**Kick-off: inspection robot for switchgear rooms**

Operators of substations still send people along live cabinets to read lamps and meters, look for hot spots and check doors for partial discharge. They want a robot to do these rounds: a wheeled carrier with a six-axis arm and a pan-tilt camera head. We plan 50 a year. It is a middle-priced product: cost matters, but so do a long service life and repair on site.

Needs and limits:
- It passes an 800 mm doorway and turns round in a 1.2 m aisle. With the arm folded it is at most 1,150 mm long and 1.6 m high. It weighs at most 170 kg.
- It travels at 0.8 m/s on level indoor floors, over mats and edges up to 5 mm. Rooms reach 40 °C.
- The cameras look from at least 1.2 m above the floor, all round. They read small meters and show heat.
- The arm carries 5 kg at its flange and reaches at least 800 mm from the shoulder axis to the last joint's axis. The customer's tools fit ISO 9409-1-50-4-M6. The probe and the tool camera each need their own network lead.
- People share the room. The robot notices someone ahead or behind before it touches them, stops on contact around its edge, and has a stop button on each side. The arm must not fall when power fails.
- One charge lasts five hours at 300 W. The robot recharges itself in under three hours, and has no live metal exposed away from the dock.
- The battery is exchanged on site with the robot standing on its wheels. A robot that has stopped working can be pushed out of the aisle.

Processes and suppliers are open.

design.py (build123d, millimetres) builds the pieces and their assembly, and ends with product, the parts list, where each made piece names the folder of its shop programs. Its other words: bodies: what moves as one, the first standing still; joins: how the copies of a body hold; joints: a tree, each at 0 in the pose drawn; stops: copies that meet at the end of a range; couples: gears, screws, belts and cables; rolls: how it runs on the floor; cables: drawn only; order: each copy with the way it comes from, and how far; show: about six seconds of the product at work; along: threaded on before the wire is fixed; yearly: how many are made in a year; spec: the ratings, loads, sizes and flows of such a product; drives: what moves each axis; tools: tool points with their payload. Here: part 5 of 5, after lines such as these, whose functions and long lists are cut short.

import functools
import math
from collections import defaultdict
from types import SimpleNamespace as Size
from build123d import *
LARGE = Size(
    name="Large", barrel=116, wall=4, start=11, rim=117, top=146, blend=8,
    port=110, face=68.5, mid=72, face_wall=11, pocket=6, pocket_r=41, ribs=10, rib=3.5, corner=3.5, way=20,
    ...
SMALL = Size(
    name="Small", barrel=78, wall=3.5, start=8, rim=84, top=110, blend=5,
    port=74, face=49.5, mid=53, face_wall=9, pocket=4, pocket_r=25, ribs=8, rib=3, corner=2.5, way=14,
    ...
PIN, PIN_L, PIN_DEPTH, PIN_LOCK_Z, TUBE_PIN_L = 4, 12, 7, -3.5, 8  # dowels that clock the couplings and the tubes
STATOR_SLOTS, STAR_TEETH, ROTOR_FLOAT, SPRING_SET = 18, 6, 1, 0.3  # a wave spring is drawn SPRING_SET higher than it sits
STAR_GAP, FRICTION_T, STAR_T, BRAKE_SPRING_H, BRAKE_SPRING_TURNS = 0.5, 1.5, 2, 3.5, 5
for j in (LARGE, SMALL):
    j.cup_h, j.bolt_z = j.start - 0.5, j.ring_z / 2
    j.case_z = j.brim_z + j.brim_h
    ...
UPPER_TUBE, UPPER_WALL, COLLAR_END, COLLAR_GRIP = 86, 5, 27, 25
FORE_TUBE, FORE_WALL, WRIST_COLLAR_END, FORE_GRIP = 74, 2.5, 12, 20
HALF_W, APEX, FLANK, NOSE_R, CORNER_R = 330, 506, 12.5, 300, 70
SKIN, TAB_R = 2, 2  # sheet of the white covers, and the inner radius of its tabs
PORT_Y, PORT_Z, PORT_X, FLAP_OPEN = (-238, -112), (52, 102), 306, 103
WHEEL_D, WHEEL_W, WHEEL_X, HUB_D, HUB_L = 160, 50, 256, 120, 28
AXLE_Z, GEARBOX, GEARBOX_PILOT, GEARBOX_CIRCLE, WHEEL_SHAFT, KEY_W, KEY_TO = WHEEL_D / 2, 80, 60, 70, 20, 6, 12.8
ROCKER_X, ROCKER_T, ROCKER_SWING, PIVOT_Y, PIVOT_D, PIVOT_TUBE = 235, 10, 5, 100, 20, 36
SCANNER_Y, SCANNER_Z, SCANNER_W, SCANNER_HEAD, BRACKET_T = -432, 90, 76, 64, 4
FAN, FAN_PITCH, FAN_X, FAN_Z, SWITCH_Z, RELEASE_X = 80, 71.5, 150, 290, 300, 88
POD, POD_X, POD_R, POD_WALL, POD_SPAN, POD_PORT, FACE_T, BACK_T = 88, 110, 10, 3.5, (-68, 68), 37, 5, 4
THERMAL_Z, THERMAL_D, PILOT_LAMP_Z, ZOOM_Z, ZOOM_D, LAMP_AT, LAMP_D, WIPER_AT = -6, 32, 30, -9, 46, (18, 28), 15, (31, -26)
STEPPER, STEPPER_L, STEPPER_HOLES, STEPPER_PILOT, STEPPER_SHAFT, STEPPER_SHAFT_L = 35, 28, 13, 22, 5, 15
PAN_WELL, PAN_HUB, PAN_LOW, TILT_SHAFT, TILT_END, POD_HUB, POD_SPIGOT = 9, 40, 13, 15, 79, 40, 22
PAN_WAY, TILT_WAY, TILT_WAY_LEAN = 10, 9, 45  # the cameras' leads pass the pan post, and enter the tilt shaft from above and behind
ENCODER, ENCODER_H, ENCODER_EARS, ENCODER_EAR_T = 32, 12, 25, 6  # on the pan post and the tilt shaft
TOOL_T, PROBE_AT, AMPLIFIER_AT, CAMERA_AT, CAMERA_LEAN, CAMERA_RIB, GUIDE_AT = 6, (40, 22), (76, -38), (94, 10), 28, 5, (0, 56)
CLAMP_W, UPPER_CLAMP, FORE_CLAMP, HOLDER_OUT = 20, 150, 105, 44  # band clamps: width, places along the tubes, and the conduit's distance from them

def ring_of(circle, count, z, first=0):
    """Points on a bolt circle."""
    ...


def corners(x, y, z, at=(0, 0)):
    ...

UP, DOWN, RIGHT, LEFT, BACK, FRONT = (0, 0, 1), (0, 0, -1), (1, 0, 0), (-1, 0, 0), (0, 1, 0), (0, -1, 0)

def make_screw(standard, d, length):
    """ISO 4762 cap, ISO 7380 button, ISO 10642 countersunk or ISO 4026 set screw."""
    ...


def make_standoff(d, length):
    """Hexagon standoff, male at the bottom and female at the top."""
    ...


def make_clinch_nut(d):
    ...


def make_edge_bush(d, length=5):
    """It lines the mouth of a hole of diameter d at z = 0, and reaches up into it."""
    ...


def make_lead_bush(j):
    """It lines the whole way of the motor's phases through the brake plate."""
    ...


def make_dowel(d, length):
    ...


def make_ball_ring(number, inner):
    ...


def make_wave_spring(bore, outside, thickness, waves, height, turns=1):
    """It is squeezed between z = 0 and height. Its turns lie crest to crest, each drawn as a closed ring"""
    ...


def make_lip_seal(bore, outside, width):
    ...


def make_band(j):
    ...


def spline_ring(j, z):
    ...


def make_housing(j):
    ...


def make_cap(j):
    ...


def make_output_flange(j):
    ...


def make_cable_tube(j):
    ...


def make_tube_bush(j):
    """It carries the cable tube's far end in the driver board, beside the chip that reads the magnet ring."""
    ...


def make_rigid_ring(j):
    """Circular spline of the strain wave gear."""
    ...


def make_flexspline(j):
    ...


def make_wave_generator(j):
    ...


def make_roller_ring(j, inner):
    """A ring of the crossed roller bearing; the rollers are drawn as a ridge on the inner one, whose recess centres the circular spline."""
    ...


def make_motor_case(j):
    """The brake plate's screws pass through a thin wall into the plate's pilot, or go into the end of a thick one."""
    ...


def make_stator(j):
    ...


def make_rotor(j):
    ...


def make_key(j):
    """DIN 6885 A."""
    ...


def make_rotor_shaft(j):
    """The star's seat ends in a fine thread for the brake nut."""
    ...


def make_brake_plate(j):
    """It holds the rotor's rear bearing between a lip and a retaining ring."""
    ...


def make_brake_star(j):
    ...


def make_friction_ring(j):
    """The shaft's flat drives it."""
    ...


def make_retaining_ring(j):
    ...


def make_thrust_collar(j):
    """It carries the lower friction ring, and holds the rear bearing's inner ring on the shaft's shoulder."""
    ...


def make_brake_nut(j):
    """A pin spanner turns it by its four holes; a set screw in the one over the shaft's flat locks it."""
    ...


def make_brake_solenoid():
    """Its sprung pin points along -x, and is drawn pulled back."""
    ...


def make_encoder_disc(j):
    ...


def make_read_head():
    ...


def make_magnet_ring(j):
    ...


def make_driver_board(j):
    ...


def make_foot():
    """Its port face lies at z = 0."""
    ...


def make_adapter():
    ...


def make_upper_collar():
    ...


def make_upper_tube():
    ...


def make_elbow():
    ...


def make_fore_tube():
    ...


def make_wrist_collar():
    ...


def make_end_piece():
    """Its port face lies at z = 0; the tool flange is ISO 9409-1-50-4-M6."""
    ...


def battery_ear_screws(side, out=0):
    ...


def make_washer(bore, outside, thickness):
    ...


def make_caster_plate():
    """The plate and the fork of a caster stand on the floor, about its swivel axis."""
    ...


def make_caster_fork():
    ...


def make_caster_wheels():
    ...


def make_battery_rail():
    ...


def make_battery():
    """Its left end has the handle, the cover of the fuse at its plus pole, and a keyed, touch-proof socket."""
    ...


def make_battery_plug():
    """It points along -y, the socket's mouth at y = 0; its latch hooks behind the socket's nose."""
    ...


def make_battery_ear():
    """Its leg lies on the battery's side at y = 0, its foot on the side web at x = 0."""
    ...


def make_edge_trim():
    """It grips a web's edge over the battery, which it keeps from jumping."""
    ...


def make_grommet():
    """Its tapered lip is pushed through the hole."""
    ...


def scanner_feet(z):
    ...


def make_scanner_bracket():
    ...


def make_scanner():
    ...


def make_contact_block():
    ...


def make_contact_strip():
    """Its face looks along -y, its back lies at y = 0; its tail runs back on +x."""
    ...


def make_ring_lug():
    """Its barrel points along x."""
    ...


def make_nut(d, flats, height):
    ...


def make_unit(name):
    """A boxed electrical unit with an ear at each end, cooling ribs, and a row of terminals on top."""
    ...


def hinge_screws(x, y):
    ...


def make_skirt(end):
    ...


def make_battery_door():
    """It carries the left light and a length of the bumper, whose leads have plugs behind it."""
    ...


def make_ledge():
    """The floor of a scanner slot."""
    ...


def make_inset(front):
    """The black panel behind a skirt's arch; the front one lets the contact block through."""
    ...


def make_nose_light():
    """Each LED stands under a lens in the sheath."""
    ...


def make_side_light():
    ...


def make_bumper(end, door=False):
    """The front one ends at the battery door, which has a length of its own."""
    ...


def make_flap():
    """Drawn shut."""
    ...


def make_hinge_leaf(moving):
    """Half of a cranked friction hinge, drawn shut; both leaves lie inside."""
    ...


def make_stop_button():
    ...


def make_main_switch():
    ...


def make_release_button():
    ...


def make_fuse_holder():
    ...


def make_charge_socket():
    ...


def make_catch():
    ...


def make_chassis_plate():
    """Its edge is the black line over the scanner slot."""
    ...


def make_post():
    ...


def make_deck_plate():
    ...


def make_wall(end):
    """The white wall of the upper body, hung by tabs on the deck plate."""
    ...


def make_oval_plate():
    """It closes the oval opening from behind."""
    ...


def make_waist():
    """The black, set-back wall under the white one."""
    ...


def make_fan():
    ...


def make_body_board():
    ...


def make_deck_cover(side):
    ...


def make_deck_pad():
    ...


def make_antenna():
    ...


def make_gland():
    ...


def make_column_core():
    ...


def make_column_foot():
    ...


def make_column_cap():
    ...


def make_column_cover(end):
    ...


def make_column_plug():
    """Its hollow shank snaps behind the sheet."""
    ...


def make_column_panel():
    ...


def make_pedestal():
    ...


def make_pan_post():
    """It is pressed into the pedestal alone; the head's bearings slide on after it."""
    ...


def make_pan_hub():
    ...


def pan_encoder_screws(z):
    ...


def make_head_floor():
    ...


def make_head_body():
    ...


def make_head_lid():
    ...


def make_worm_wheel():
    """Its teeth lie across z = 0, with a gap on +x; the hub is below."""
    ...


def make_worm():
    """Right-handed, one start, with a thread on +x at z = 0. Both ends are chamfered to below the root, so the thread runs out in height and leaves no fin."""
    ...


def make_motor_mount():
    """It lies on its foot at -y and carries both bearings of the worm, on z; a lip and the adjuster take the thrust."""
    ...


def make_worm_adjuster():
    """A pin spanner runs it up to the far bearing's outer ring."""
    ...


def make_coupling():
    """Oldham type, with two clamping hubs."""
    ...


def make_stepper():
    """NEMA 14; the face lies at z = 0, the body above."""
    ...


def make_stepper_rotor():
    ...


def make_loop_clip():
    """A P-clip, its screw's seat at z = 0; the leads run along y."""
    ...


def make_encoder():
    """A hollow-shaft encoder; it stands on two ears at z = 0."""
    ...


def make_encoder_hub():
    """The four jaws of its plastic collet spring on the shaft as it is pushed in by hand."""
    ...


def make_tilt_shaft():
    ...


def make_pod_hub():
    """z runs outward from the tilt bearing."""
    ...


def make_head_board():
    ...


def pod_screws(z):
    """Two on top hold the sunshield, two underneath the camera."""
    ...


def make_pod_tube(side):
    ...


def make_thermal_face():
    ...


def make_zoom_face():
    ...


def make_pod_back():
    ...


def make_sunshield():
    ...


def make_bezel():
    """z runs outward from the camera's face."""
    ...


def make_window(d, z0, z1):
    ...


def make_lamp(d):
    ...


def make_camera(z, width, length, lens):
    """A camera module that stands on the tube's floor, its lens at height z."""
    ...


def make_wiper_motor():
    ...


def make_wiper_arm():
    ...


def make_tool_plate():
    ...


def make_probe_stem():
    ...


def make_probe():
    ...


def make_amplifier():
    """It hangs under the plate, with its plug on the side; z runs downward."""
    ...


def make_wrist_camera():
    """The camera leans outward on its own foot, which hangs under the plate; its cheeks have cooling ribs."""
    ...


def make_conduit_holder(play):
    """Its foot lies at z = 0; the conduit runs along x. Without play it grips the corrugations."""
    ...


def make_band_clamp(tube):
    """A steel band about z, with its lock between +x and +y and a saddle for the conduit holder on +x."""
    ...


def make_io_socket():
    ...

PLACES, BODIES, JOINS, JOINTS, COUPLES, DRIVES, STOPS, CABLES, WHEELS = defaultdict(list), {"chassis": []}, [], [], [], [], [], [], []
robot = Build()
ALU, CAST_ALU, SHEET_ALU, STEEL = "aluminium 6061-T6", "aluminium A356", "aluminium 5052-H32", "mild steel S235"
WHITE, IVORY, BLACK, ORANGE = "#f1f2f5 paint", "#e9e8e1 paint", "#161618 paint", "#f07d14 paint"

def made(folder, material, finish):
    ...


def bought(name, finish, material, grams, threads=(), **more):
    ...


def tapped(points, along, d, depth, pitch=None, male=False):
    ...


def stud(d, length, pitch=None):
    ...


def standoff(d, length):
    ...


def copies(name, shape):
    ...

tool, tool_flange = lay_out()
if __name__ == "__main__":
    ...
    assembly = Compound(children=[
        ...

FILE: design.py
        *copies("Caster plate", make_caster_plate()),  # Caster plate
        *copies("Caster fork", make_caster_fork()),  # Caster fork
        *copies("Caster wheels", make_caster_wheels()),  # Caster wheels
        *copies("Battery rail", make_battery_rail()),  # Battery rail
        *copies("Edge trim", make_edge_trim()),  # Edge trim
        *copies("Grommet", make_grommet()),  # Grommet
        *copies("Battery ear", make_battery_ear()),  # Battery ear
        *copies("Battery plug", make_battery_plug()),  # Battery plug
        *copies("Battery", make_battery()),  # Battery
        *copies("Scanner bracket", make_scanner_bracket()),  # Scanner bracket
        *copies("Laser scanner", make_scanner()),  # Laser scanner
        *copies("Contact block", make_contact_block()),  # Contact block
        *copies("Contact strip", make_contact_strip()),  # Contact strip
        *copies("Contact screw", make_screw("ISO10642", 3, 12)),  # Contact screw
        *copies("Ring lug", make_ring_lug()),  # Ring lug
        *copies("Clinch nut M5", make_clinch_nut(5)),  # Clinch nut M5
        *copies("Clinch nut M6", make_clinch_nut(6)),  # Clinch nut M6
        *copies("Nut M5", make_nut(5, 8, 4.7)),  # Nut M5
        *copies("Panel nut M12", make_nut(12, 17, 4)),  # Panel nut M12
        *copies("Panel nut M16", make_nut(16, 22, 8)),  # Panel nut M16
        *copies("Panel nut M20", make_nut(20, 26, 4)),  # Panel nut M20
        *copies("Panel nut M22", make_nut(22, 28, 4)),  # Panel nut M22
        *copies("Charging socket", make_charge_socket()),  # Charging socket
        *copies("Flap catch", make_catch()),  # Flap catch
        *copies("Wheel driver", make_unit("Wheel driver")),  # Wheel driver
        *copies("Converter", make_unit("Converter")),  # Converter
        *copies("Contactor", make_unit("Contactor")),  # Contactor
        *copies("Fuse holder", make_fuse_holder()),  # Fuse holder
        *copies("Charge relay", make_unit("Charge relay")),  # Charge relay
        *copies("Return bar", make_unit("Return bar")),  # Return bar
        *copies("Arm controller", make_unit("Arm controller")),  # Arm controller
        *copies("Computer", make_unit("Computer")),  # Computer
        *copies("Router", make_unit("Router")),  # Router
        *copies("Safety controller", make_unit("Safety controller")),  # Safety controller
        *copies("Front skirt", make_skirt(-1)),  # Front skirt
        *copies("Rear skirt", make_skirt(1)),  # Rear skirt
        *copies("Battery door", make_battery_door()),  # Battery door
        *copies("Slot ledge", make_ledge()),  # Slot ledge
        *copies("Front inset", make_inset(True)),  # Front inset
        *copies("Rear inset", make_inset(False)),  # Rear inset
        *copies("Nose light", make_nose_light()),  # Nose light
        *copies("Side light", make_side_light()),  # Side light
        *copies("Front bumper", make_bumper(-1)),  # Front bumper
        *copies("Door bumper", make_bumper(-1, True)),  # Door bumper
        *copies("Rear bumper", make_bumper(1)),  # Rear bumper
        *copies("Port flap", make_flap()),  # Port flap
        *copies("Fixed hinge leaf", make_hinge_leaf(False)),  # Fixed hinge leaf
        *copies("Moving hinge leaf", make_hinge_leaf(True)),  # Moving hinge leaf
        *copies("Stop button", make_stop_button()),  # Stop button
        *copies("Main switch", make_main_switch()),  # Main switch
        *copies("Release button", make_release_button()),  # Release button
        *copies("Chassis plate", make_chassis_plate()),  # Chassis plate
        *copies("Post", make_post()),  # Post
        *copies("Deck plate", make_deck_plate()),  # Deck plate
        *copies("Body board", make_body_board()),  # Body board
        *copies("Waist", make_waist()),  # Waist
        *copies("Fan", make_fan()),  # Fan
        *copies("Front wall", make_wall(-1)),  # Front wall
        *copies("Rear wall", make_wall(1)),  # Rear wall
        *copies("Oval plate", make_oval_plate()),  # Oval plate
        *copies("Deck pad", make_deck_pad()),  # Deck pad
        *copies("Antenna washer", make_washer(12.5, 50, 2)),  # Antenna washer
        *copies("Deck spacer", make_washer(4.3, 12, 5)),  # Deck spacer
        *copies("Right deck cover", make_deck_cover(1)),  # Right deck cover
        *copies("Left deck cover", make_deck_cover(-1)),  # Left deck cover
        *copies("Antenna", make_antenna()),  # Antenna
        *copies("Conduit gland", make_gland()),  # Conduit gland
        *copies("Column core", make_column_core()),  # Column core
        *copies("Column foot", make_column_foot()),  # Column foot
        *copies("Column cap", make_column_cap()),  # Column cap
        *copies("Front column cover", make_column_cover(-1)),  # Front column cover
        *copies("Rear column cover", make_column_cover(1)),  # Rear column cover
        *copies("Column panel", make_column_panel()),  # Column panel
        *copies("Column plug", make_column_plug()),  # Column plug
        *copies("Column screw", make_screw("ISO7380", 4, 10)),  # Column screw
        *copies("Pedestal", make_pedestal()),  # Pedestal
        *copies("Pan seal", make_lip_seal(PAN_HUB, PAN_HUB + 10, 5)),  # Pan seal
        *copies("Pan post", make_pan_post()),  # Pan post
        *copies("Pan hub", make_pan_hub()),  # Pan hub
        *copies("Head floor", make_head_floor()),  # Head floor
        *copies("Head lid", make_head_lid()),  # Head lid
        *copies("Head body", make_head_body()),  # Head body
        *copies("Head board", make_head_board()),  # Head board
        *copies("Worm wheel", make_worm_wheel()),  # Worm wheel
        *copies("Worm", make_worm()),  # Worm
        *copies("Motor mount", make_motor_mount()),  # Motor mount
        *copies("Worm adjuster", make_worm_adjuster()),  # Worm adjuster
        *copies("Adjuster lock screw", make_screw("ISO4026", 3, 4)),  # Adjuster lock screw
        *copies("Worm coupling", make_coupling()),  # Worm coupling
        *copies("Tilt shaft", make_tilt_shaft()),  # Tilt shaft
        *copies("Stepper", make_stepper()),  # Stepper
        *copies("Stepper rotor", make_stepper_rotor()),  # Stepper rotor
        *copies("Head encoder", make_encoder()),  # Head encoder
        *copies("Head encoder hub", make_encoder_hub()),  # Head encoder hub
        *copies("Tilt bush", make_edge_bush(TILT_WAY, 3)),  # Tilt bush
        *copies("Pan bush", make_edge_bush(PAN_WAY)),  # Pan bush
        *copies("Loop clip", make_loop_clip()),  # Loop clip
        *copies("Camera hub", make_pod_hub()),  # Camera hub
        *copies("Thermal camera tube", make_pod_tube(-1)),  # Thermal camera tube
        *copies("Zoom camera tube", make_pod_tube(1)),  # Zoom camera tube
        *copies("Thermal camera face", make_thermal_face()),  # Thermal camera face
        *copies("Zoom camera face", make_zoom_face()),  # Zoom camera face
        *copies("Camera back", make_pod_back()),  # Camera back
        *copies("Sunshield", make_sunshield()),  # Sunshield
        *copies("Lens bezel", make_bezel()),  # Lens bezel
        *copies("Thermal camera", make_camera(THERMAL_Z, 42, 80, THERMAL_D)),  # Thermal camera
        *copies("Zoom camera", make_camera(ZOOM_Z, 46, 105, ZOOM_D - 4)),  # Zoom camera
        *copies("Germanium window", make_window(THERMAL_D, -3, -0.5)),  # Germanium window
        *copies("Glass window", make_window(ZOOM_D - 2, -1, 1)),  # Glass window
        *copies("Pilot lamp", make_lamp(11)),  # Pilot lamp
        *copies("Fill lamp", make_lamp(LAMP_D)),  # Fill lamp
        *copies("Wiper motor", make_wiper_motor()),  # Wiper motor
        *copies("Wiper arm", make_wiper_arm()),  # Wiper arm
        *copies("Arm adapter", make_adapter()),  # Arm adapter
        *copies("Arm foot", make_foot()),  # Arm foot
        *copies("Large housing", make_housing(LARGE)),  # Large housing
        *copies("Large cap", make_cap(LARGE)),  # Large cap
        *copies("Large seam band", make_band(LARGE)),  # Large seam band
        *copies("Large output flange", make_output_flange(LARGE)),  # Large output flange
        *copies("Large cable tube", make_cable_tube(LARGE)),  # Large cable tube
        *copies("Large motor case", make_motor_case(LARGE)),  # Large motor case
        *copies("Large rotor shaft", make_rotor_shaft(LARGE)),  # Large rotor shaft
        *copies("Large brake plate", make_brake_plate(LARGE)),  # Large brake plate
        *copies("Large brake star", make_brake_star(LARGE)),  # Large brake star
        *copies("Large friction ring", make_friction_ring(LARGE)),  # Large friction ring
        *copies("Large thrust collar", make_thrust_collar(LARGE)),  # Large thrust collar
        *copies("Large brake spring", make_wave_spring(*LARGE.brake_spring, BRAKE_SPRING_H, BRAKE_SPRING_TURNS)),  # Large brake spring
        *copies("Large brake nut", make_brake_nut(LARGE)),  # Large brake nut
        *copies("Large retaining ring", make_retaining_ring(LARGE)),  # Large retaining ring
        *copies("Large bearing spring", make_wave_spring(*LARGE.bearing_spring, ROTOR_FLOAT)),  # Large bearing spring
        *copies("Large driver board", make_driver_board(LARGE)),  # Large driver board
        *copies("Large key", make_key(LARGE)),  # Large key
        *copies("Large edge bush", make_edge_bush(LARGE.tube - 2 * LARGE.tube_wall)),  # Large edge bush
        *copies("Large lead bush", make_lead_bush(LARGE)),  # Large lead bush
        *copies("Large tube bush", make_tube_bush(LARGE)),  # Large tube bush
        *copies("Large circular spline", make_rigid_ring(LARGE)),  # Large circular spline
        *copies("Large flexspline", make_flexspline(LARGE)),  # Large flexspline
        *copies("Large wave generator", make_wave_generator(LARGE)),  # Large wave generator
        *copies("Large output bearing outer ring", make_roller_ring(LARGE, False)),  # Large output bearing outer ring
        *copies("Large output bearing inner ring", make_roller_ring(LARGE, True)),  # Large output bearing inner ring
        *copies("Large stator", make_stator(LARGE)),  # Large stator
        *copies("Large rotor", make_rotor(LARGE)),  # Large rotor
        *copies("Large lip seal", make_lip_seal(*LARGE.seal)),  # Large lip seal
        *copies("Large encoder disc", make_encoder_disc(LARGE)),  # Large encoder disc
        *copies("Large magnet ring", make_magnet_ring(LARGE)),  # Large magnet ring
        *copies("Small housing", make_housing(SMALL)),  # Small housing
        *copies("Small cap", make_cap(SMALL)),  # Small cap
        *copies("Small seam band", make_band(SMALL)),  # Small seam band
        *copies("Small output flange", make_output_flange(SMALL)),  # Small output flange
        *copies("Small cable tube", make_cable_tube(SMALL)),  # Small cable tube
        *copies("Small motor case", make_motor_case(SMALL)),  # Small motor case
        *copies("Small rotor shaft", make_rotor_shaft(SMALL)),  # Small rotor shaft
        *copies("Small brake plate", make_brake_plate(SMALL)),  # Small brake plate
        *copies("Small brake star", make_brake_star(SMALL)),  # Small brake star
        *copies("Small friction ring", make_friction_ring(SMALL)),  # Small friction ring
        *copies("Small thrust collar", make_thrust_collar(SMALL)),  # Small thrust collar
        *copies("Small brake spring", make_wave_spring(*SMALL.brake_spring, BRAKE_SPRING_H, BRAKE_SPRING_TURNS)),  # Small brake spring
        *copies("Small brake nut", make_brake_nut(SMALL)),  # Small brake nut
        *copies("Small retaining ring", make_retaining_ring(SMALL)),  # Small retaining ring
        *copies("Small bearing spring", make_wave_spring(*SMALL.bearing_spring, ROTOR_FLOAT)),  # Small bearing spring
        *copies("Small driver board", make_driver_board(SMALL)),  # Small driver board
        *copies("Small key", make_key(SMALL)),  # Small key
        *copies("Small edge bush", make_edge_bush(SMALL.tube - 2 * SMALL.tube_wall)),  # Small edge bush
        *copies("Small lead bush", make_lead_bush(SMALL)),  # Small lead bush
        *copies("Small tube bush", make_tube_bush(SMALL)),  # Small tube bush
        *copies("Small circular spline", make_rigid_ring(SMALL)),  # Small circular spline
        *copies("Small flexspline", make_flexspline(SMALL)),  # Small flexspline
        *copies("Small wave generator", make_wave_generator(SMALL)),  # Small wave generator
        *copies("Small output bearing outer ring", make_roller_ring(SMALL, False)),  # Small output bearing outer ring
        *copies("Small output bearing inner ring", make_roller_ring(SMALL, True)),  # Small output bearing inner ring
        *copies("Small stator", make_stator(SMALL)),  # Small stator
        *copies("Small rotor", make_rotor(SMALL)),  # Small rotor
        *copies("Small lip seal", make_lip_seal(*SMALL.seal)),  # Small lip seal
        *copies("Small encoder disc", make_encoder_disc(SMALL)),  # Small encoder disc
        *copies("Small magnet ring", make_magnet_ring(SMALL)),  # Small magnet ring
        *copies("Brake solenoid", make_brake_solenoid()),  # Brake solenoid
        *copies("Encoder read head", make_read_head()),  # Encoder read head
        *copies("Bearing 688 inner ring", make_ball_ring("688", True)),  # Bearing 688 inner ring
        *copies("Bearing 688 outer ring", make_ball_ring("688", False)),  # Bearing 688 outer ring
        *copies("Bearing 6802 inner ring", make_ball_ring("6802", True)),  # Bearing 6802 inner ring
        *copies("Bearing 6802 outer ring", make_ball_ring("6802", False)),  # Bearing 6802 outer ring
        *copies("Bearing 6804 inner ring", make_ball_ring("6804", True)),  # Bearing 6804 inner ring
        *copies("Bearing 6804 outer ring", make_ball_ring("6804", False)),  # Bearing 6804 outer ring
        *copies("Bearing 6805 inner ring", make_ball_ring("6805", True)),  # Bearing 6805 inner ring
        *copies("Bearing 6805 outer ring", make_ball_ring("6805", False)),  # Bearing 6805 outer ring
        *copies("Upper arm collar", make_upper_collar()),  # Upper arm collar
        *copies("Upper arm tube", make_upper_tube()),  # Upper arm tube
        *copies("Elbow", make_elbow()),  # Elbow
        *copies("Forearm tube", make_fore_tube()),  # Forearm tube
        *copies("Wrist collar", make_wrist_collar()),  # Wrist collar
        *copies("End piece", make_end_piece()),  # End piece
        *copies("Upper arm band clamp", make_band_clamp(UPPER_TUBE)),  # Upper arm band clamp
        *copies("Forearm band clamp", make_band_clamp(FORE_TUBE)),  # Forearm band clamp
        *copies("Conduit holder", make_conduit_holder(2)),  # Conduit holder
        *copies("Conduit clamp", make_conduit_holder(0)),  # Conduit clamp
        *copies("Tool socket", make_io_socket()),  # Tool socket
        *copies("Tool plate", make_tool_plate()),  # Tool plate
        *copies("Probe stem", make_probe_stem()),  # Probe stem
        *copies("Discharge probe", make_probe()),  # Discharge probe
        *copies("Probe amplifier", make_amplifier()),  # Probe amplifier
        *copies("Wrist camera", make_wrist_camera()),  # Wrist camera
        *copies("Button screw M3x5", make_screw("ISO7380", 3, 5)),  # Button screw M3x5
        *copies("Button screw M3x8", make_screw("ISO7380", 3, 8)),  # Button screw M3x8
        *copies("Button screw M4x10", make_screw("ISO7380", 4, 10)),  # Button screw M4x10
        *copies("Button screw M4x16", make_screw("ISO7380", 4, 16)),  # Button screw M4x16
        *copies("Button screw M5x10", make_screw("ISO7380", 5, 10)),  # Button screw M5x10
        *copies("Button screw M6x16", make_screw("ISO7380", 6, 16)),  # Button screw M6x16
        *copies("Cap screw M2x6", make_screw("ISO4762", 2, 6)),  # Cap screw M2x6
        *copies("Cap screw M3x6", make_screw("ISO4762", 3, 6)),  # Cap screw M3x6
        *copies("Cap screw M3x10", make_screw("ISO4762", 3, 10)),  # Cap screw M3x10
        *copies("Cap screw M3x12", make_screw("ISO4762", 3, 12)),  # Cap screw M3x12
        *copies("Cap screw M3x16", make_screw("ISO4762", 3, 16)),  # Cap screw M3x16
        *copies("Cap screw M3x30", make_screw("ISO4762", 3, 30)),  # Cap screw M3x30
        *copies("Cap screw M4x6", make_screw("ISO4762", 4, 6)),  # Cap screw M4x6
        *copies("Cap screw M4x8", make_screw("ISO4762", 4, 8)),  # Cap screw M4x8
        *copies("Cap screw M4x10", make_screw("ISO4762", 4, 10)),  # Cap screw M4x10
        *copies("Cap screw M4x12", make_screw("ISO4762", 4, 12)),  # Cap screw M4x12
        *copies("Cap screw M4x16", make_screw("ISO4762", 4, 16)),  # Cap screw M4x16
        *copies("Cap screw M4x25", make_screw("ISO4762", 4, 25)),  # Cap screw M4x25
        *copies("Cap screw M4x40", make_screw("ISO4762", 4, 40)),  # Cap screw M4x40
        *copies("Cap screw M5x16", make_screw("ISO4762", 5, 16)),  # Cap screw M5x16
        *copies("Cap screw M6x14", make_screw("ISO4762", 6, 14)),  # Cap screw M6x14
        *copies("Cap screw M6x16", make_screw("ISO4762", 6, 16)),  # Cap screw M6x16
        *copies("Cap screw M6x20", make_screw("ISO4762", 6, 20)),  # Cap screw M6x20
        *copies("Cap screw M8x12", make_screw("ISO4762", 8, 12)),  # Cap screw M8x12
        *copies("Cap screw M8x16", make_screw("ISO4762", 8, 16)),  # Cap screw M8x16
        *copies("Cap screw M8x25", make_screw("ISO4762", 8, 25)),  # Cap screw M8x25
        *copies("Cap screw M8x30", make_screw("ISO4762", 8, 30)),  # Cap screw M8x30
        *copies("Countersunk screw M3x8", make_screw("ISO10642", 3, 8)),  # Countersunk screw M3x8
        *copies("Countersunk screw M3x10", make_screw("ISO10642", 3, 10)),  # Countersunk screw M3x10
        *copies("Countersunk screw M3x12", make_screw("ISO10642", 3, 12)),  # Countersunk screw M3x12
        *copies("Countersunk screw M4x12", make_screw("ISO10642", 4, 12)),  # Countersunk screw M4x12
        *copies("Countersunk screw M4x16", make_screw("ISO10642", 4, 16)),  # Countersunk screw M4x16
        *copies("Countersunk screw M8x30", make_screw("ISO10642", 8, 30)),  # Countersunk screw M8x30
        *copies("Dowel 4x8", make_dowel(PIN, TUBE_PIN_L)),  # Dowel 4x8
        *copies("Dowel 4x12", make_dowel(PIN, PIN_L)),  # Dowel 4x12
        *copies("Dowel 6x12", make_dowel(6, 12)),  # Dowel 6x12
        *copies("Dowel 6x30", make_dowel(6, 30)),  # Dowel 6x30
        *copies("Set screw M2x3", make_screw("ISO4026", 2, 3)),  # Set screw M2x3
        *copies("Set screw M4x4", make_screw("ISO4026", 4, 4)),  # Set screw M4x4
        *copies("Set screw M4x6", make_screw("ISO4026", 4, 6)),  # Set screw M4x6
        *copies("Set screw M4x12", make_screw("ISO4026", 4, 12)),  # Set screw M4x12
        *copies("Set screw M6x6", make_screw("ISO4026", 6, 6)),  # Set screw M6x6
        *copies("Standoff M3x10", make_standoff(3, 10)),  # Standoff M3x10
        *copies("Standoff M3x12", make_standoff(3, 12)),  # Standoff M3x12
        *copies("Standoff M3x20", make_standoff(3, 20)),  # Standoff M3x20
        *copies("Standoff M3x23", make_standoff(3, 23)),  # Standoff M3x23
        *copies("Standoff M3x30", make_standoff(3, 30)),  # Standoff M3x30
        *copies("Standoff M4x25", make_standoff(4, 25)),  # Standoff M4x25
    ])

product = {
    "name": "Switchgear room inspection mobile manipulator",
    "yearly": 50,
    "pieces": {
        "Floor plate": made("floor_plate", STEEL, BLACK),
        "Right side web": made("right_side_web", STEEL, BLACK),
        "Left side web": made("left_side_web", STEEL, BLACK),
        "Cross web": made("cross_web", STEEL, BLACK),
        "Cross shaft": made("cross_shaft", STEEL, BLACK),
        "Caster shelf": made("caster_shelf", STEEL, BLACK),
        "Gusset": made("gusset", STEEL, BLACK),
        "Web rib": made("web_rib", STEEL, BLACK),
        "Skirt strap": made("skirt_strap", STEEL, BLACK),
        "Rocker arm": made("rocker_arm", STEEL, BLACK),
        "Pivot tube": made("pivot_tube", STEEL, BLACK),
        "Stop pin": made("stop_pin", STEEL, BLACK),
        "Pivot bush": bought("flanged sintered bronze bush 20 x 24 x 20", "bronze", "bronze", 25),
        "Pivot washer": bought("shaft end washer 8.4 x 30 x 3", "zinc steel", "steel", 15),
        "Wheel washer": bought("shaft end washer 6.4 x 30 x 3", "zinc steel", "steel", 16),
        "Gearmotor": bought("servo gearmotor 48 V 400 W, planetary gearbox 20:1, with encoder and power-off brake", "dark grey paint", "steel", 3700, tapped(ring_of(GEARBOX_CIRCLE, 4, 0, 45), DOWN, 6, 12)),
        "Gearmotor shaft": bought("servo gearmotor 48 V 400 W, planetary gearbox 20:1, with encoder and power-off brake", "steel", "steel", 300, tapped([(0, 0, WHEEL_X - ROCKER_X + HUB_L - 1)], DOWN, 6, 16)),
        "Wheel hub": made("wheel_hub", ALU, "aluminium"),
        "Tyre": bought("bond-on polyurethane tyre 160 x 50 x 120", "grey rubber", "polyurethane rubber", 850),
        "Caster plate": bought("twin-wheel swivel caster 75 mm, 120 kg", "zinc steel", "steel", 330),
        "Caster fork": bought("twin-wheel swivel caster 75 mm, 120 kg", "zinc steel", "steel", 330),
        "Caster wheels": bought("twin-wheel swivel caster 75 mm, 120 kg", "grey plastic", "polyurethane", 240),
        "Battery rail": made("battery_rail", "acetal (POM)", "black plastic"),
        "Edge trim": bought("clip-on edge trim with steel core for 4 mm sheet, 150 long", "black plastic", "PVC", 14),
        "Grommet": bought("push-in rubber grommet for a 12 mm hole in 4 mm sheet", "black rubber", "rubber EPDM", 1.5),
        "Battery ear": made("battery_ear", STEEL, BLACK),
        "Battery plug": bought("keyed, touch-proof battery plug, two poles, 75 A, for 10 mm2, with latch", "blue plastic", "plastic", 45),
        "Battery": bought("LiFePO4 battery pack 48 V 40 Ah with BMS, protection, thermistors, 60 A fuse at its plus pole, touch-proof socket and handle", "black paint", "steel", 17000,
                          tapped(battery_ear_screws(1), FRONT, 5, 10) + tapped(battery_ear_screws(-1), BACK, 5, 10)),
        "Scanner bracket": made("scanner_bracket", STEEL, BLACK),
        "Laser scanner": bought("safety laser scanner 24 V 4 W, 270 deg, with scan data on Ethernet", "black plastic", "plastic", 600, tapped([(x, y - SCANNER_Y, z) for x, y, z in scanner_feet(SCANNER_Z)], UP, 4, 9)),
        "Contact block": made("contact_block", "acetal (POM)", "black plastic"),
        "Contact strip": made("contact_strip", "copper", "nickel"),
        "Contact screw": {"bought": "ISO10642 M3x12", "finish": "stainless steel"},
        "Ring lug": bought("tinned ring lug M5 for 4 mm2", "nickel", "copper", 2),
        "Clinch nut M5": {"bought": "CLINCH M5"},
        "Clinch nut M6": {"bought": "CLINCH M6"},
        "Nut M5": {"bought": "ISO4032 M5"},
        "Panel nut M12": bought("panel nut M12 x 1", "nickel", "brass", 6, tapped([(0, 0, 0)], UP, 12, 4, 1)),
        "Panel nut M16": bought("panel nut M16 x 1", "nickel", "brass", 8, tapped([(0, 0, 0)], UP, 16, 8, 1)),
        "Panel nut M20": bought("panel nut M20 x 1.5", "nickel", "brass", 10, tapped([(0, 0, 0)], UP, 20, 4, 1.5)),
        "Panel nut M22": bought("panel nut M22 x 1", "nickel", "brass", 11, tapped([(0, 0, 0)], UP, 22, 4, 1)),
        "Charging socket": bought("touch-proof charging socket 60 V 30 A, M20", "black plastic", "plastic", 40, stud(20, 22, 1.5)),
        "Flap catch": bought("magnetic push-to-open latch with M4 stud", "black plastic", "plastic", 8, stud(4, 6)),
        "Wheel driver": bought("servo driver 48 V 15 A, 45 A peak, with input fuse, CAN, safe stop (SS1, STO), brake output and brake release input", "dark grey paint", "aluminium", 520),
        "Converter": bought("DC-DC converter 48 V to 24 V 10 A with input fuse", "aluminium", "aluminium", 550),
        "Contactor": bought("DC contactor 48 V 100 A, coil 24 V with diode", "black plastic", "plastic", 190),
        "Fuse holder": bought("touch-proof panel fuse holder 22 mm, 80 V 30 A, with a 10 x 38 fuse (25 A, 25 A, 3 A)", "black plastic", "plastic", 35, stud(22, 12, 1)),
        "Charge relay": bought("charge relay 48 V 40 A with charger sensing, coil 24 V 4 W", "black plastic", "plastic", 150),
        "Return bar": bought("insulated bus bar 100 A, eight ways", "black plastic", "plastic", 60),
        "Arm controller": bought("robot arm controller 48 V 10 A, 20 A peak, with fuse, brake chopper, CAN, safe stop (SS1, SS2) and 24 V logic supply", "dark grey paint", "aluminium", 4800),
        "Computer": bought("fanless industrial computer 24 V 35 W", "black paint", "aluminium", 1300),
        "Router": bought("industrial Wi-Fi router with 8-port PoE Ethernet switch 24 V 14 W", "blue paint", "aluminium", 380),
        "Safety controller": bought("dual-channel safety controller 24 V 3 W with delayed outputs, safety relay and Ethernet", "yellow plastic", "plastic", 420),
        "Front skirt": made("front_skirt", SHEET_ALU, WHITE),
        "Rear skirt": made("rear_skirt", SHEET_ALU, WHITE),
        "Battery door": made("battery_door", SHEET_ALU, WHITE),
        "Slot ledge": made("slot_ledge", SHEET_ALU, WHITE),
        "Front inset": made("front_inset", "ABS", "black plastic"),
        "Rear inset": made("rear_inset", "ABS", "black plastic"),
        "Nose light": bought("green LED strip 24 V 3 W in a self-adhesive PVC sheath, 275 long", "#19e6a0 plastic", "PVC", 15),
        "Side light": bought("green LED strip 24 V 2 W in a self-adhesive PVC sheath, 165 long", "#a8f0dc plastic", "PVC", 6),
        "Front bumper": bought("pressure-sensitive safety edge 26 x 12, 1,275 long, switching to its ends", "black rubber", "rubber EPDM", 343),
        "Door bumper": bought("pressure-sensitive safety edge 26 x 12, 326 long, switching to its ends", "black rubber", "rubber EPDM", 81),
        "Rear bumper": bought("pressure-sensitive safety edge 26 x 12, 1,442 long, switching to its ends", "black rubber", "rubber EPDM", 382),
        "Port flap": made("port_flap", "steel DC01", WHITE),
        "Fixed hinge leaf": bought("concealed friction hinge 36 mm with end stop", WHITE, "steel", 16, tapped(hinge_screws(HALF_W - SKIN, PORT_Y[0] - 9), LEFT, 3, 2.5)),
        "Moving hinge leaf": bought("concealed friction hinge 36 mm with end stop", WHITE, "steel", 15, tapped(hinge_screws(HALF_W - SKIN, PORT_Y[0] + 17), LEFT, 3, 2.5)),
        "Stop button": bought("emergency stop switch 22 mm, two NC contacts", "#b0142a plastic", "plastic", 45, stud(22, 12, 1)),
        "Main switch": bought("rotary main switch 48 V 63 A, 22 mm", "red plastic", "plastic", 120, stud(22, 12, 1)),
        "Release button": bought("push button switch 22 mm, 60 V 3 A, hold to run", "blue plastic", "plastic", 35, stud(22, 12, 1)),
        "Chassis plate": made("chassis_plate", ALU, BLACK),
        "Post": made("post", "aluminium 6063-T6", "aluminium"),
        "Deck plate": made("deck_plate", ALU, "aluminium"),
        "Body board": made("body_board", "FR4", "green plastic"),
        "Waist": made("waist", SHEET_ALU, BLACK),
        "Fan": bought("fan 80 x 25, 24 V 2 W, with finger guard", "black plastic", "plastic", 80, tapped(corners(FAN_PITCH / 2, FAN_PITCH / 2, 0), UP, 4, 25)),
        "Front wall": made("front_wall", SHEET_ALU, WHITE),
        "Rear wall": made("rear_wall", SHEET_ALU, WHITE),
        "Oval plate": made("oval_plate", "ABS", "white plastic"),
        "Deck pad": bought("levelling pad 25 mm with M6 x 30 stud", "black plastic", "steel", 11, tapped([(0, 0, 20)], DOWN, 6, 30, male=True)),
        "Antenna washer": bought("large washer 12.5 x 50 x 2", "zinc steel", "steel", 29),
        "Deck spacer": bought("nylon spacer 4.3 x 12 x 5", "white plastic", "PA6", 1),
        "Right deck cover": made("right_deck_cover", "ABS", WHITE),
        "Left deck cover": made("left_deck_cover", "ABS", WHITE),
        "Antenna": bought("Wi-Fi rod antenna 5 dBi with M12 bulkhead base", "#e8e6df plastic", "plastic", 45, stud(12, 14, 1)),
        "Conduit gland": bought("elbow conduit gland M20", "black plastic", "PA6", 12, stud(20, 12, 1.5)),
        "Column core": made("column_core", "aluminium 6063-T6", "aluminium"),
        "Column foot": made("column_foot", ALU, "aluminium"),
        "Column cap": made("column_cap", ALU, WHITE),

        "Front column cover": made("front_column_cover", SHEET_ALU, WHITE),
        "Rear column cover": made("rear_column_cover", SHEET_ALU, WHITE),
        "Column panel": made("column_panel", "acrylic", "#1c1c1e plastic"),
        "Column plug": bought("blanking plug for a 12 mm hole in 2 mm sheet", "white plastic", "TPE", 0.5),
        "Column screw": {"bought": "ISO7380 M4x10", "finish": "stainless steel"},
        "Pedestal": made("pedestal", ALU, IVORY),
        "Pan seal": bought("radial shaft seal 40 x 50 x 5", "black rubber", "rubber NBR", 6),
        "Pan post": made("pan_post", "steel C45", "steel"),
        "Pan hub": made("pan_hub", ALU, "aluminium"),
        "Head floor": made("head_floor", ALU, IVORY),
        "Head lid": made("head_lid", ALU, IVORY),
        "Head body": made("head_body", "aluminium 6063-T6", IVORY),
        "Head board": made("head_board", "FR4", "green plastic"),
        "Worm wheel": made("worm_wheel", "phosphor bronze", "bronze"),
        "Worm": made("worm", "steel C45", "steel"),
        "Motor mount": made("motor_mount", ALU, "aluminium"),
        "Worm adjuster": made("worm_adjuster", "brass C360", "brass"),
        "Adjuster lock screw": bought("set screw M3 x 4 with nylon tip", "blackened steel", "steel", 0.2, stud(3, 4)),
        "Worm coupling": bought("Oldham shaft coupling 12 x 19, clamp hubs 5 mm, 1 N m", "aluminium", "aluminium", 5),
        "Tilt shaft": made("tilt_shaft", "stainless steel 304", "stainless steel"),
        "Stepper": bought("stepper motor NEMA 14 x 28, 24 V 1 A, 0.14 N m, shaft 5 x 15", "black paint", "steel", 120, tapped(corners(STEPPER_HOLES, STEPPER_HOLES, 0), UP, 3, 4.5)),
        "Stepper rotor": bought("stepper motor NEMA 14 x 28, 24 V 1 A, 0.14 N m, shaft 5 x 15", "steel", "steel", 30),
        "Head encoder": bought("hollow-shaft absolute encoder 15 mm, 17 bit, SSI, 3.3 V, with slit collet", "black plastic", "plastic", 14, tapped(pan_encoder_screws(0), UP, 3, ENCODER_EAR_T)),
        "Head encoder hub": bought("hollow-shaft absolute encoder 15 mm, 17 bit, SSI, 3.3 V, with slit collet", "black plastic", "acetal (POM)", 5),
        "Tilt bush": bought("ribbed push-in cable bush 9 mm, short", "white plastic", "PA6", 0.1),
        "Pan bush": bought("ribbed push-in cable bush 10 mm", "white plastic", "PA6", 0.2),
        "Loop clip": bought("nylon P-clip, cable clamp 6.5 mm", "white plastic", "PA6", 0.7),
        "Camera hub": made("camera_hub", ALU, IVORY),
        "Thermal camera tube": made("thermal_camera_tube", "aluminium 6063-T6", IVORY),
        "Zoom camera tube": made("zoom_camera_tube", "aluminium 6063-T6", IVORY),
        "Thermal camera face": made("thermal_camera_face", ALU, BLACK),
        "Zoom camera face": made("zoom_camera_face", ALU, BLACK),
        "Camera back": made("camera_back", ALU, IVORY),
        "Sunshield": made("sunshield", SHEET_ALU, IVORY),
        "Lens bezel": made("lens_bezel", ALU, "aluminium"),
        "Thermal camera": bought("thermal camera module 640 x 512, 24 V 3 W, Ethernet", "black paint", "aluminium", 190, tapped(pod_screws(POD_WALL - POD / 2), UP, 3, 7)),
        "Zoom camera": bought("30x zoom camera module 24 V 5 W, Ethernet, with lamp and wiper outputs", "black paint", "aluminium", 290, tapped(pod_screws(POD_WALL - POD / 2), UP, 3, 7)),
        "Germanium window": bought("germanium window 32 x 2.5", "#a59a45 paint", "glass", 11),
        "Glass window": bought("coated glass window 44 x 2", "#0d211c paint", "glass", 8),
        "Pilot lamp": bought("LED pilot lamp 24 V 0.2 W, 8 mm", "#d8d8d0 plastic", "plastic", 3),
        "Fill lamp": bought("LED fill lamp 24 V 1 W, 12 mm", "#d8d8d0 plastic", "plastic", 6),
        "Wiper motor": bought("window wiper with gear motor 24 V 1 W", "steel", "steel", 18),
        "Wiper arm": bought("window wiper with gear motor 24 V 1 W", "stainless steel", "steel", 6),
        "Arm adapter": made("arm_adapter", ALU, BLACK),
        "Arm foot": made("arm_foot", ALU, BLACK),
        "Large housing": made("large_housing", CAST_ALU, ORANGE),
        "Large cap": made("large_cap", "PA12", BLACK),
        "Large seam band": made("large_band", "rubber EPDM", "black rubber"),
        "Large output flange": made("large_output_flange", ALU, "aluminium"),
        "Large cable tube": made("large_cable_tube", "stainless steel 304", "stainless steel"),
        "Large motor case": made("large_motor_case", ALU, "aluminium"),
        "Large rotor shaft": made("large_rotor_shaft", "steel C45", "steel"),
        "Large brake plate": made("large_brake_plate", "steel C45", "steel"),
        "Large brake star": made("large_brake_star", "steel C45", "steel"),
        "Large friction ring": made("large_friction_ring", "phosphor bronze", "bronze"),
        "Large thrust collar": made("large_thrust_collar", "steel C45", "steel"),
        "Large brake spring": bought("crest-to-crest wave spring 24.5 x 31, five turns, 6.6 mm free, 320 N at 3.5 mm", "steel", "spring steel", 5, flexible=True),
        "Large brake nut": made("large_brake_nut", "brass C360", "brass"),
        "Large retaining ring": bought("spiral retaining ring for a 37 mm bore, 1 mm thick", "blackened steel", "spring steel", 1.5, flexible=True),
        "Large bearing spring": bought("split bearing preload wave spring that clips into a 37 mm bore, 40 N at 1 mm", "steel", "spring steel", 0.5, flexible=True),
        "Large driver board": made("large_driver_board", "FR4", "green plastic"),
        "Large key": bought("parallel key DIN 6885 A 3 x 3 x 10", "steel", "steel", 0.7),
        "Large edge bush": bought("ribbed push-in cable bush 17 mm", "white plastic", "PA6", 0.3),
        "Large lead bush": bought("ribbed push-in cable bush 6.5 mm", "white plastic", "PA6", 0.1),
        "Large tube bush": bought("flanged plain bearing bush 19 x 21 x 3.6", "grey plastic", "acetal (POM)", 0.5),
        "Large circular spline": bought("strain wave gear set, hat type, size 25, 100:1", "steel", "steel", 180),
        "Large flexspline": bought("strain wave gear set, hat type, size 25, 100:1", "steel", "steel", 150),
        "Large wave generator": bought("strain wave gear set, hat type, size 25, 100:1", "steel", "steel", 170),
        "Large output bearing outer ring": bought("sealed crossed roller bearing 68 x 110 x 25.5 with centring recess 85", "steel", "steel", 560),
        "Large output bearing inner ring": bought("sealed crossed roller bearing 68 x 110 x 25.5 with centring recess 85", "steel", "steel", 440, tapped(spline_ring(LARGE, LARGE.ring_z + LARGE.ring_h), UP, LARGE.screw, 3 * LARGE.screw)),
        "Large stator": bought("frameless BLDC motor 85 x 23, 48 V 9.5 A, 1.6 N m, 4.8 N m peak", "copper", "steel", 575),
        "Large rotor": bought("frameless BLDC motor 85 x 23, 48 V 9.5 A, 1.6 N m, 4.8 N m peak", "nickel", "steel", 325),
        "Large lip seal": bought("radial shaft seal 30 x 42 x 6", "black rubber", "rubber NBR", 9),
        "Large encoder disc": bought("incremental encoder disc 46 mm with index and hub", "stainless steel", "aluminium", 8),
        "Large magnet ring": bought("absolute encoder magnet ring 19 x 30 x 4, N42SH, magnetised across its diameter", "nickel", "neodymium", 13),
        "Small housing": made("small_housing", CAST_ALU, ORANGE),
        "Small cap": made("small_cap", "PA12", BLACK),
        "Small seam band": made("small_band", "rubber EPDM", "black rubber"),
        "Small output flange": made("small_output_flange", ALU, "aluminium"),
        "Small cable tube": made("small_cable_tube", "stainless steel 304", "stainless steel"),
        "Small motor case": made("small_motor_case", ALU, "aluminium"),
        "Small rotor shaft": made("small_rotor_shaft", "steel C45", "steel"),
        "Small brake plate": made("small_brake_plate", "steel C45", "steel"),
        "Small brake star": made("small_brake_star", "steel C45", "steel"),
        "Small friction ring": made("small_friction_ring", "phosphor bronze", "bronze"),
        "Small thrust collar": made("small_thrust_collar", "steel C45", "steel"),
        "Small brake spring": bought("crest-to-crest wave spring 14.5 x 18.5, five turns, 6.6 mm free, 70 N at 3.5 mm", "steel", "spring steel", 1.2, flexible=True),
        "Small brake nut": made("small_brake_nut", "brass C360", "brass"),
        "Small retaining ring": bought("spiral retaining ring for a 24 mm bore, 1 mm thick", "blackened steel", "spring steel", 1, flexible=True),
        "Small bearing spring": bought("split bearing preload wave spring that clips into a 24 mm bore, 20 N at 1 mm", "steel", "spring steel", 0.2, flexible=True),
        "Small driver board": made("small_driver_board", "FR4", "green plastic"),
        "Small key": bought("parallel key DIN 6885 A 2 x 2 x 6", "steel", "steel", 0.2),
        "Small edge bush": bought("ribbed push-in cable bush 9 mm", "white plastic", "PA6", 0.2),
        "Small lead bush": bought("ribbed push-in cable bush 4 mm", "white plastic", "PA6", 0.1),
        "Small tube bush": bought("flanged plain bearing bush 10 x 12 x 3.6", "grey plastic", "acetal (POM)", 0.3),
        "Small circular spline": bought("strain wave gear set, hat type, size 14, 100:1", "steel", "steel", 40),
        "Small flexspline": bought("strain wave gear set, hat type, size 14, 100:1", "steel", "steel", 38),
        "Small wave generator": bought("strain wave gear set, hat type, size 14, 100:1", "steel", "steel", 35),
        "Small output bearing outer ring": bought("sealed crossed roller bearing 38 x 70 x 18 with centring recess 50", "steel", "steel", 165),
        "Small output bearing inner ring": bought("sealed crossed roller bearing 38 x 70 x 18 with centring recess 50", "steel", "steel", 125, tapped(spline_ring(SMALL, SMALL.ring_z + SMALL.ring_h), UP, SMALL.screw, 3 * SMALL.screw)),
        "Small stator": bought("frameless BLDC motor 38 x 12, 48 V 2 A, 0.23 N m, 0.76 N m peak", "copper", "steel", 70),
        "Small rotor": bought("frameless BLDC motor 38 x 12, 48 V 2 A, 0.23 N m, 0.76 N m peak", "nickel", "steel", 20),
        "Small lip seal": bought("radial shaft seal 18 x 26 x 4", "black rubber", "rubber NBR", 3),
        "Small encoder disc": bought("incremental encoder disc 24 mm with index and hub", "stainless steel", "aluminium", 3),
        "Small magnet ring": bought("absolute encoder magnet ring 10 x 16 x 4, N42SH, magnetised across its diameter", "nickel", "neodymium", 4),
        "Brake solenoid": bought("pin brake solenoid 12 V 2 W, spring-applied", "zinc steel", "steel", 13),
        "Encoder read head": bought("optical encoder read head 3.3 V", "black plastic", "plastic", 3),
        "Bearing 688 inner ring": {"bought": "BEARING 688"},
        "Bearing 688 outer ring": {"bought": "BEARING 688"},
        "Bearing 6802 inner ring": {"bought": "BEARING 6802"},
        "Bearing 6802 outer ring": {"bought": "BEARING 6802"},
        "Bearing 6804 inner ring": {"bought": "BEARING 6804"},
        "Bearing 6804 outer ring": {"bought": "BEARING 6804"},
        "Bearing 6805 inner ring": {"bought": "BEARING 6805"},
        "Bearing 6805 outer ring": {"bought": "BEARING 6805"},
        "Upper arm collar": made("upper_arm_collar", ALU, BLACK),
        "Upper arm tube": made("upper_arm_tube", ALU, ORANGE),
        "Elbow": made("elbow", CAST_ALU, ORANGE),
        "Forearm tube": made("forearm_tube", ALU, ORANGE),
        "Wrist collar": made("wrist_collar", ALU, ORANGE),
        "End piece": made("end_piece", ALU, BLACK),
        "Upper arm band clamp": bought("stainless band clamp 86 mm with saddle", "stainless steel", "stainless steel", 95, tapped([(UPPER_TUBE / 2 + HOLDER_OUT - 24, 0, 0)], RIGHT, 4, 8, male=True)),
        "Forearm band clamp": bought("stainless band clamp 74 mm with saddle", "stainless steel", "stainless steel", 95, tapped([(FORE_TUBE / 2 + HOLDER_OUT - 24, 0, 0)], RIGHT, 4, 8, male=True)),
        "Conduit holder": bought("conduit holder 20 mm", "black plastic", "PA6", 14, tapped([(0, 0, 0)], UP, 4, 9)),
        "Conduit clamp": bought("conduit clamp 20 mm with strain relief", "black plastic", "PA6", 15, tapped([(0, 0, 0)], UP, 4, 9)),
        "Tool socket": bought("M8 panel socket, 4 pins, 30 V 3 A", "nickel", "brass", 8, stud(8, 8)),
        "Tool plate": made("tool_plate", ALU, "dark grey paint"),
        "Probe stem": made("probe_stem", "stainless steel 304", "stainless steel"),
        "Discharge probe": bought("partial discharge probe, earth voltage and ultrasonic, sprung face, M8 stud", "black plastic", "plastic", 140, stud(8, 12)),
        "Probe amplifier": bought("probe amplifier, PoE 1 W, M16 bulkhead, side plug", "chrome", "aluminium", 110, stud(16, TOOL_T + 14, 1)),
        "Wrist camera": bought("industrial camera, PoE 3 W, with lens and angle foot", "black paint", "aluminium", 130, tapped([(0, s * 9, 0) for s in (1, -1)], DOWN, 4, 9)),
        "Button screw M3x5": {"bought": "ISO7380 M3x5", "finish": "blackened steel"},
        "Button screw M3x8": {"bought": "ISO7380 M3x8", "finish": "blackened steel"},
        "Button screw M4x10": {"bought": "ISO7380 M4x10", "finish": "blackened steel"},
        "Button screw M4x16": {"bought": "ISO7380 M4x16", "finish": "blackened steel"},
        "Button screw M5x10": {"bought": "ISO7380 M5x10", "finish": "blackened steel"},
        "Button screw M6x16": {"bought": "ISO7380 M6x16", "finish": "stainless steel"},
        "Cap screw M2x6": {"bought": "ISO4762 M2x6", "finish": "blackened steel"},
        "Cap screw M3x6": {"bought": "ISO4762 M3x6", "finish": "blackened steel"},
        "Cap screw M3x10": {"bought": "ISO4762 M3x10", "finish": "blackened steel"},
        "Cap screw M3x12": {"bought": "ISO4762 M3x12", "finish": "blackened steel"},
        "Cap screw M3x16": {"bought": "ISO4762 M3x16", "finish": "blackened steel"},
        "Cap screw M3x30": {"bought": "ISO4762 M3x30", "finish": "blackened steel"},
        "Cap screw M4x6": {"bought": "ISO4762 M4x6", "finish": "blackened steel"},
        "Cap screw M4x8": {"bought": "ISO4762 M4x8", "finish": "blackened steel"},
        "Cap screw M4x10": {"bought": "ISO4762 M4x10", "finish": "blackened steel"},
        "Cap screw M4x12": {"bought": "ISO4762 M4x12", "finish": "blackened steel"},
        "Cap screw M4x16": {"bought": "ISO4762 M4x16", "finish": "blackened steel"},
        "Cap screw M4x25": {"bought": "ISO4762 M4x25", "finish": "blackened steel"},
        "Cap screw M4x40": {"bought": "ISO4762 M4x40", "finish": "blackened steel"},
        "Cap screw M5x16": {"bought": "ISO4762 M5x16", "finish": "blackened steel"},
        "Cap screw M6x14": {"bought": "ISO4762 M6x14", "finish": "blackened steel"},
        "Cap screw M6x16": {"bought": "ISO4762 M6x16", "finish": "blackened steel"},
        "Cap screw M6x20": {"bought": "ISO4762 M6x20", "finish": "blackened steel"},
        "Cap screw M8x12": {"bought": "ISO4762 M8x12", "finish": "blackened steel"},
        "Cap screw M8x16": {"bought": "ISO4762 M8x16", "finish": "blackened steel"},
        "Cap screw M8x25": {"bought": "ISO4762 M8x25", "finish": "blackened steel"},
        "Cap screw M8x30": {"bought": "ISO4762 M8x30", "finish": "blackened steel"},
        "Countersunk screw M3x8": {"bought": "ISO10642 M3x8", "finish": "blackened steel"},
        "Countersunk screw M3x10": {"bought": "ISO10642 M3x10", "finish": "blackened steel"},
        "Countersunk screw M3x12": {"bought": "ISO10642 M3x12", "finish": "blackened steel"},
        "Countersunk screw M4x12": {"bought": "ISO10642 M4x12", "finish": "blackened steel"},
        "Countersunk screw M4x16": {"bought": "ISO10642 M4x16", "finish": "blackened steel"},
        "Countersunk screw M8x30": {"bought": "ISO10642 M8x30", "finish": "blackened steel"},
        "Dowel 4x8": {"bought": "ISO2338 4x8"},
        "Dowel 4x12": {"bought": "ISO2338 4x12"},
        "Dowel 6x12": {"bought": "ISO2338 6x12"},
        "Dowel 6x30": {"bought": "ISO2338 6x30"},
        "Set screw M2x3": {"bought": "ISO4026 M2x3"},
        "Set screw M4x4": {"bought": "ISO4026 M4x4"},
        "Set screw M4x6": {"bought": "ISO4026 M4x6", "finish": "blackened steel"},
        "Set screw M4x12": {"bought": "ISO4026 M4x12"},
        "Set screw M6x6": {"bought": "ISO4026 M6x6"},
        "Standoff M3x10": standoff(3, 10),
        "Standoff M3x12": standoff(3, 12),
        "Standoff M3x20": standoff(3, 20),
        "Standoff M3x23": standoff(3, 23),
        "Standoff M3x30": standoff(3, 30),
        "Standoff M4x25": standoff(4, 25),
    },
    "bodies": BODIES,
    # Screws in the arm, the drives and the head, and the deck pads, take thread locker; the fans' screws cut their own thread
    "joins": JOINS,
    # The arm's ranges are its modules' own; the controller stops it short of the body, of itself and of the tool's cable loops
    "joints": JOINTS,
    "stops": STOPS,
    "couples": COUPLES,
    # A brake's pin is part of its solenoid and is drawn pulled back; without power its spring sends it between the star's teeth
    "drives": DRIVES,
    "tools": [{"on": tool_flange, "at": tool.point((0, 0, 0)), "payload_kg": 5}],
    "rolls": {"along": [0, -1, 0], "wheels": WHEELS},
    # Rails, and what hangs on them:
    #   48 V, 60 A, from the battery through the fuse at its pole, its plug and the main switch (10 mm2); the other fuses are changed from outside, beside the switch
    #     contactor 1 and 2 in series -> arm controller (10 A, 20 peak) and two wheel drivers (15 A each) -> gearmotors, with brake and encoder leads
    #     arm controller -> red and black pair (2.5 mm2 in 24 A screw terminals, 20 A) through J1 to J3 -> 6 A fuse on J3's board -> J4 to J6 (1 mm2 in 17.5 A terminals, 6 A)
    #     each joint's driver board -> its stator (large: 1 mm2 in 17.5 A terminals, 9.5 A, 16 peak; small: 0.34 mm2 in 6 A terminals, 2 A, 5.3 peak), brake solenoid and read head;
    #       a chip under the board reads the magnet ring
    #   48 V, fused at 3 A, ahead of the main switch: release button -> both wheel drivers' brake release inputs, so that a robot that is switched off can be pushed, but only with charge in the battery and both drivers sound
    #   Charging, 20 A (4 mm2, a 25 A fuse each): hand socket -> battery, with the robot off or flat too; contact strips -> charge relay -> battery, dead until it senses the dock
    #   24 V, 10 A, from the converter to the body board, whose fused outputs feed computer, router (and by PoE the wrist camera and the probe's amplifier),
    #     safety controller (and by it the scanners), the arm controller's logic, charge relay, fans, light strips and the head
    #     head board -> both encoders and both cameras -> lamps; its motor rail, which passes the safety relay -> pan and tilt steppers, and the wiper
    #   12 V, 1 A, from the arm controller in the green bus cable: the joints' logic and encoders stay alive through a stop; only this cable reaches the tool socket
    #   CAN: arm controller -> wheel drivers, body board -> head board; a second bus -> J1 to J6
    #   Ethernet: computer -> arm controller; router -> computer, both scanners, safety controller, three cameras and the probe's amplifier
    #   Stop circuit, two channels: stop buttons, bumpers and scanners -> safety controller -> safe stop inputs of the arm controller and the wheel drivers, and the head's motor rail.
    #     The drives ramp down under power. After a button or a bumper both contactors open 0.5 s later, and the brakes close at rest; only a power failure makes the stars slip
    # On the body and head boards each pin-out has its own plug series or pin count, so a lead fits only a socket that is wired like its own
    # A cable of several cores is drawn as one; ties, and plugs other than the battery's, are left off
    "cables": CABLES,
    "order": robot.steps,
    "show": [
        {"move": {"roll": 500, "pan": 80}, "seconds": 1.3},
        {"move": {"shoulder": 70, "elbow": -35, "tilt": -20}, "seconds": 1.2},
        {"move": {"base": 85, "wrist 1": -62, "wrist 2": -30, "pan": 100, "tilt": 15}, "seconds": 1.3},
        {"move": {"shoulder": 95, "elbow": -70, "wrist 1": -72, "wrist 2": 0, "wrist 3": -60, "wiper": 90}, "seconds": 1.2},
        {"move": {"base": 0, "shoulder": 70, "elbow": -35, "wrist 1": 0, "wrist 3": 0, "pan": 0, "tilt": 0, "wiper": 0}, "seconds": 1.2},
        {"move": {"shoulder": 0, "elbow": 0}, "seconds": 0.8},
    ],
    "spec": {"grams": 150000, "volts": 48, "watts": 300, "run_hours": 5},
}
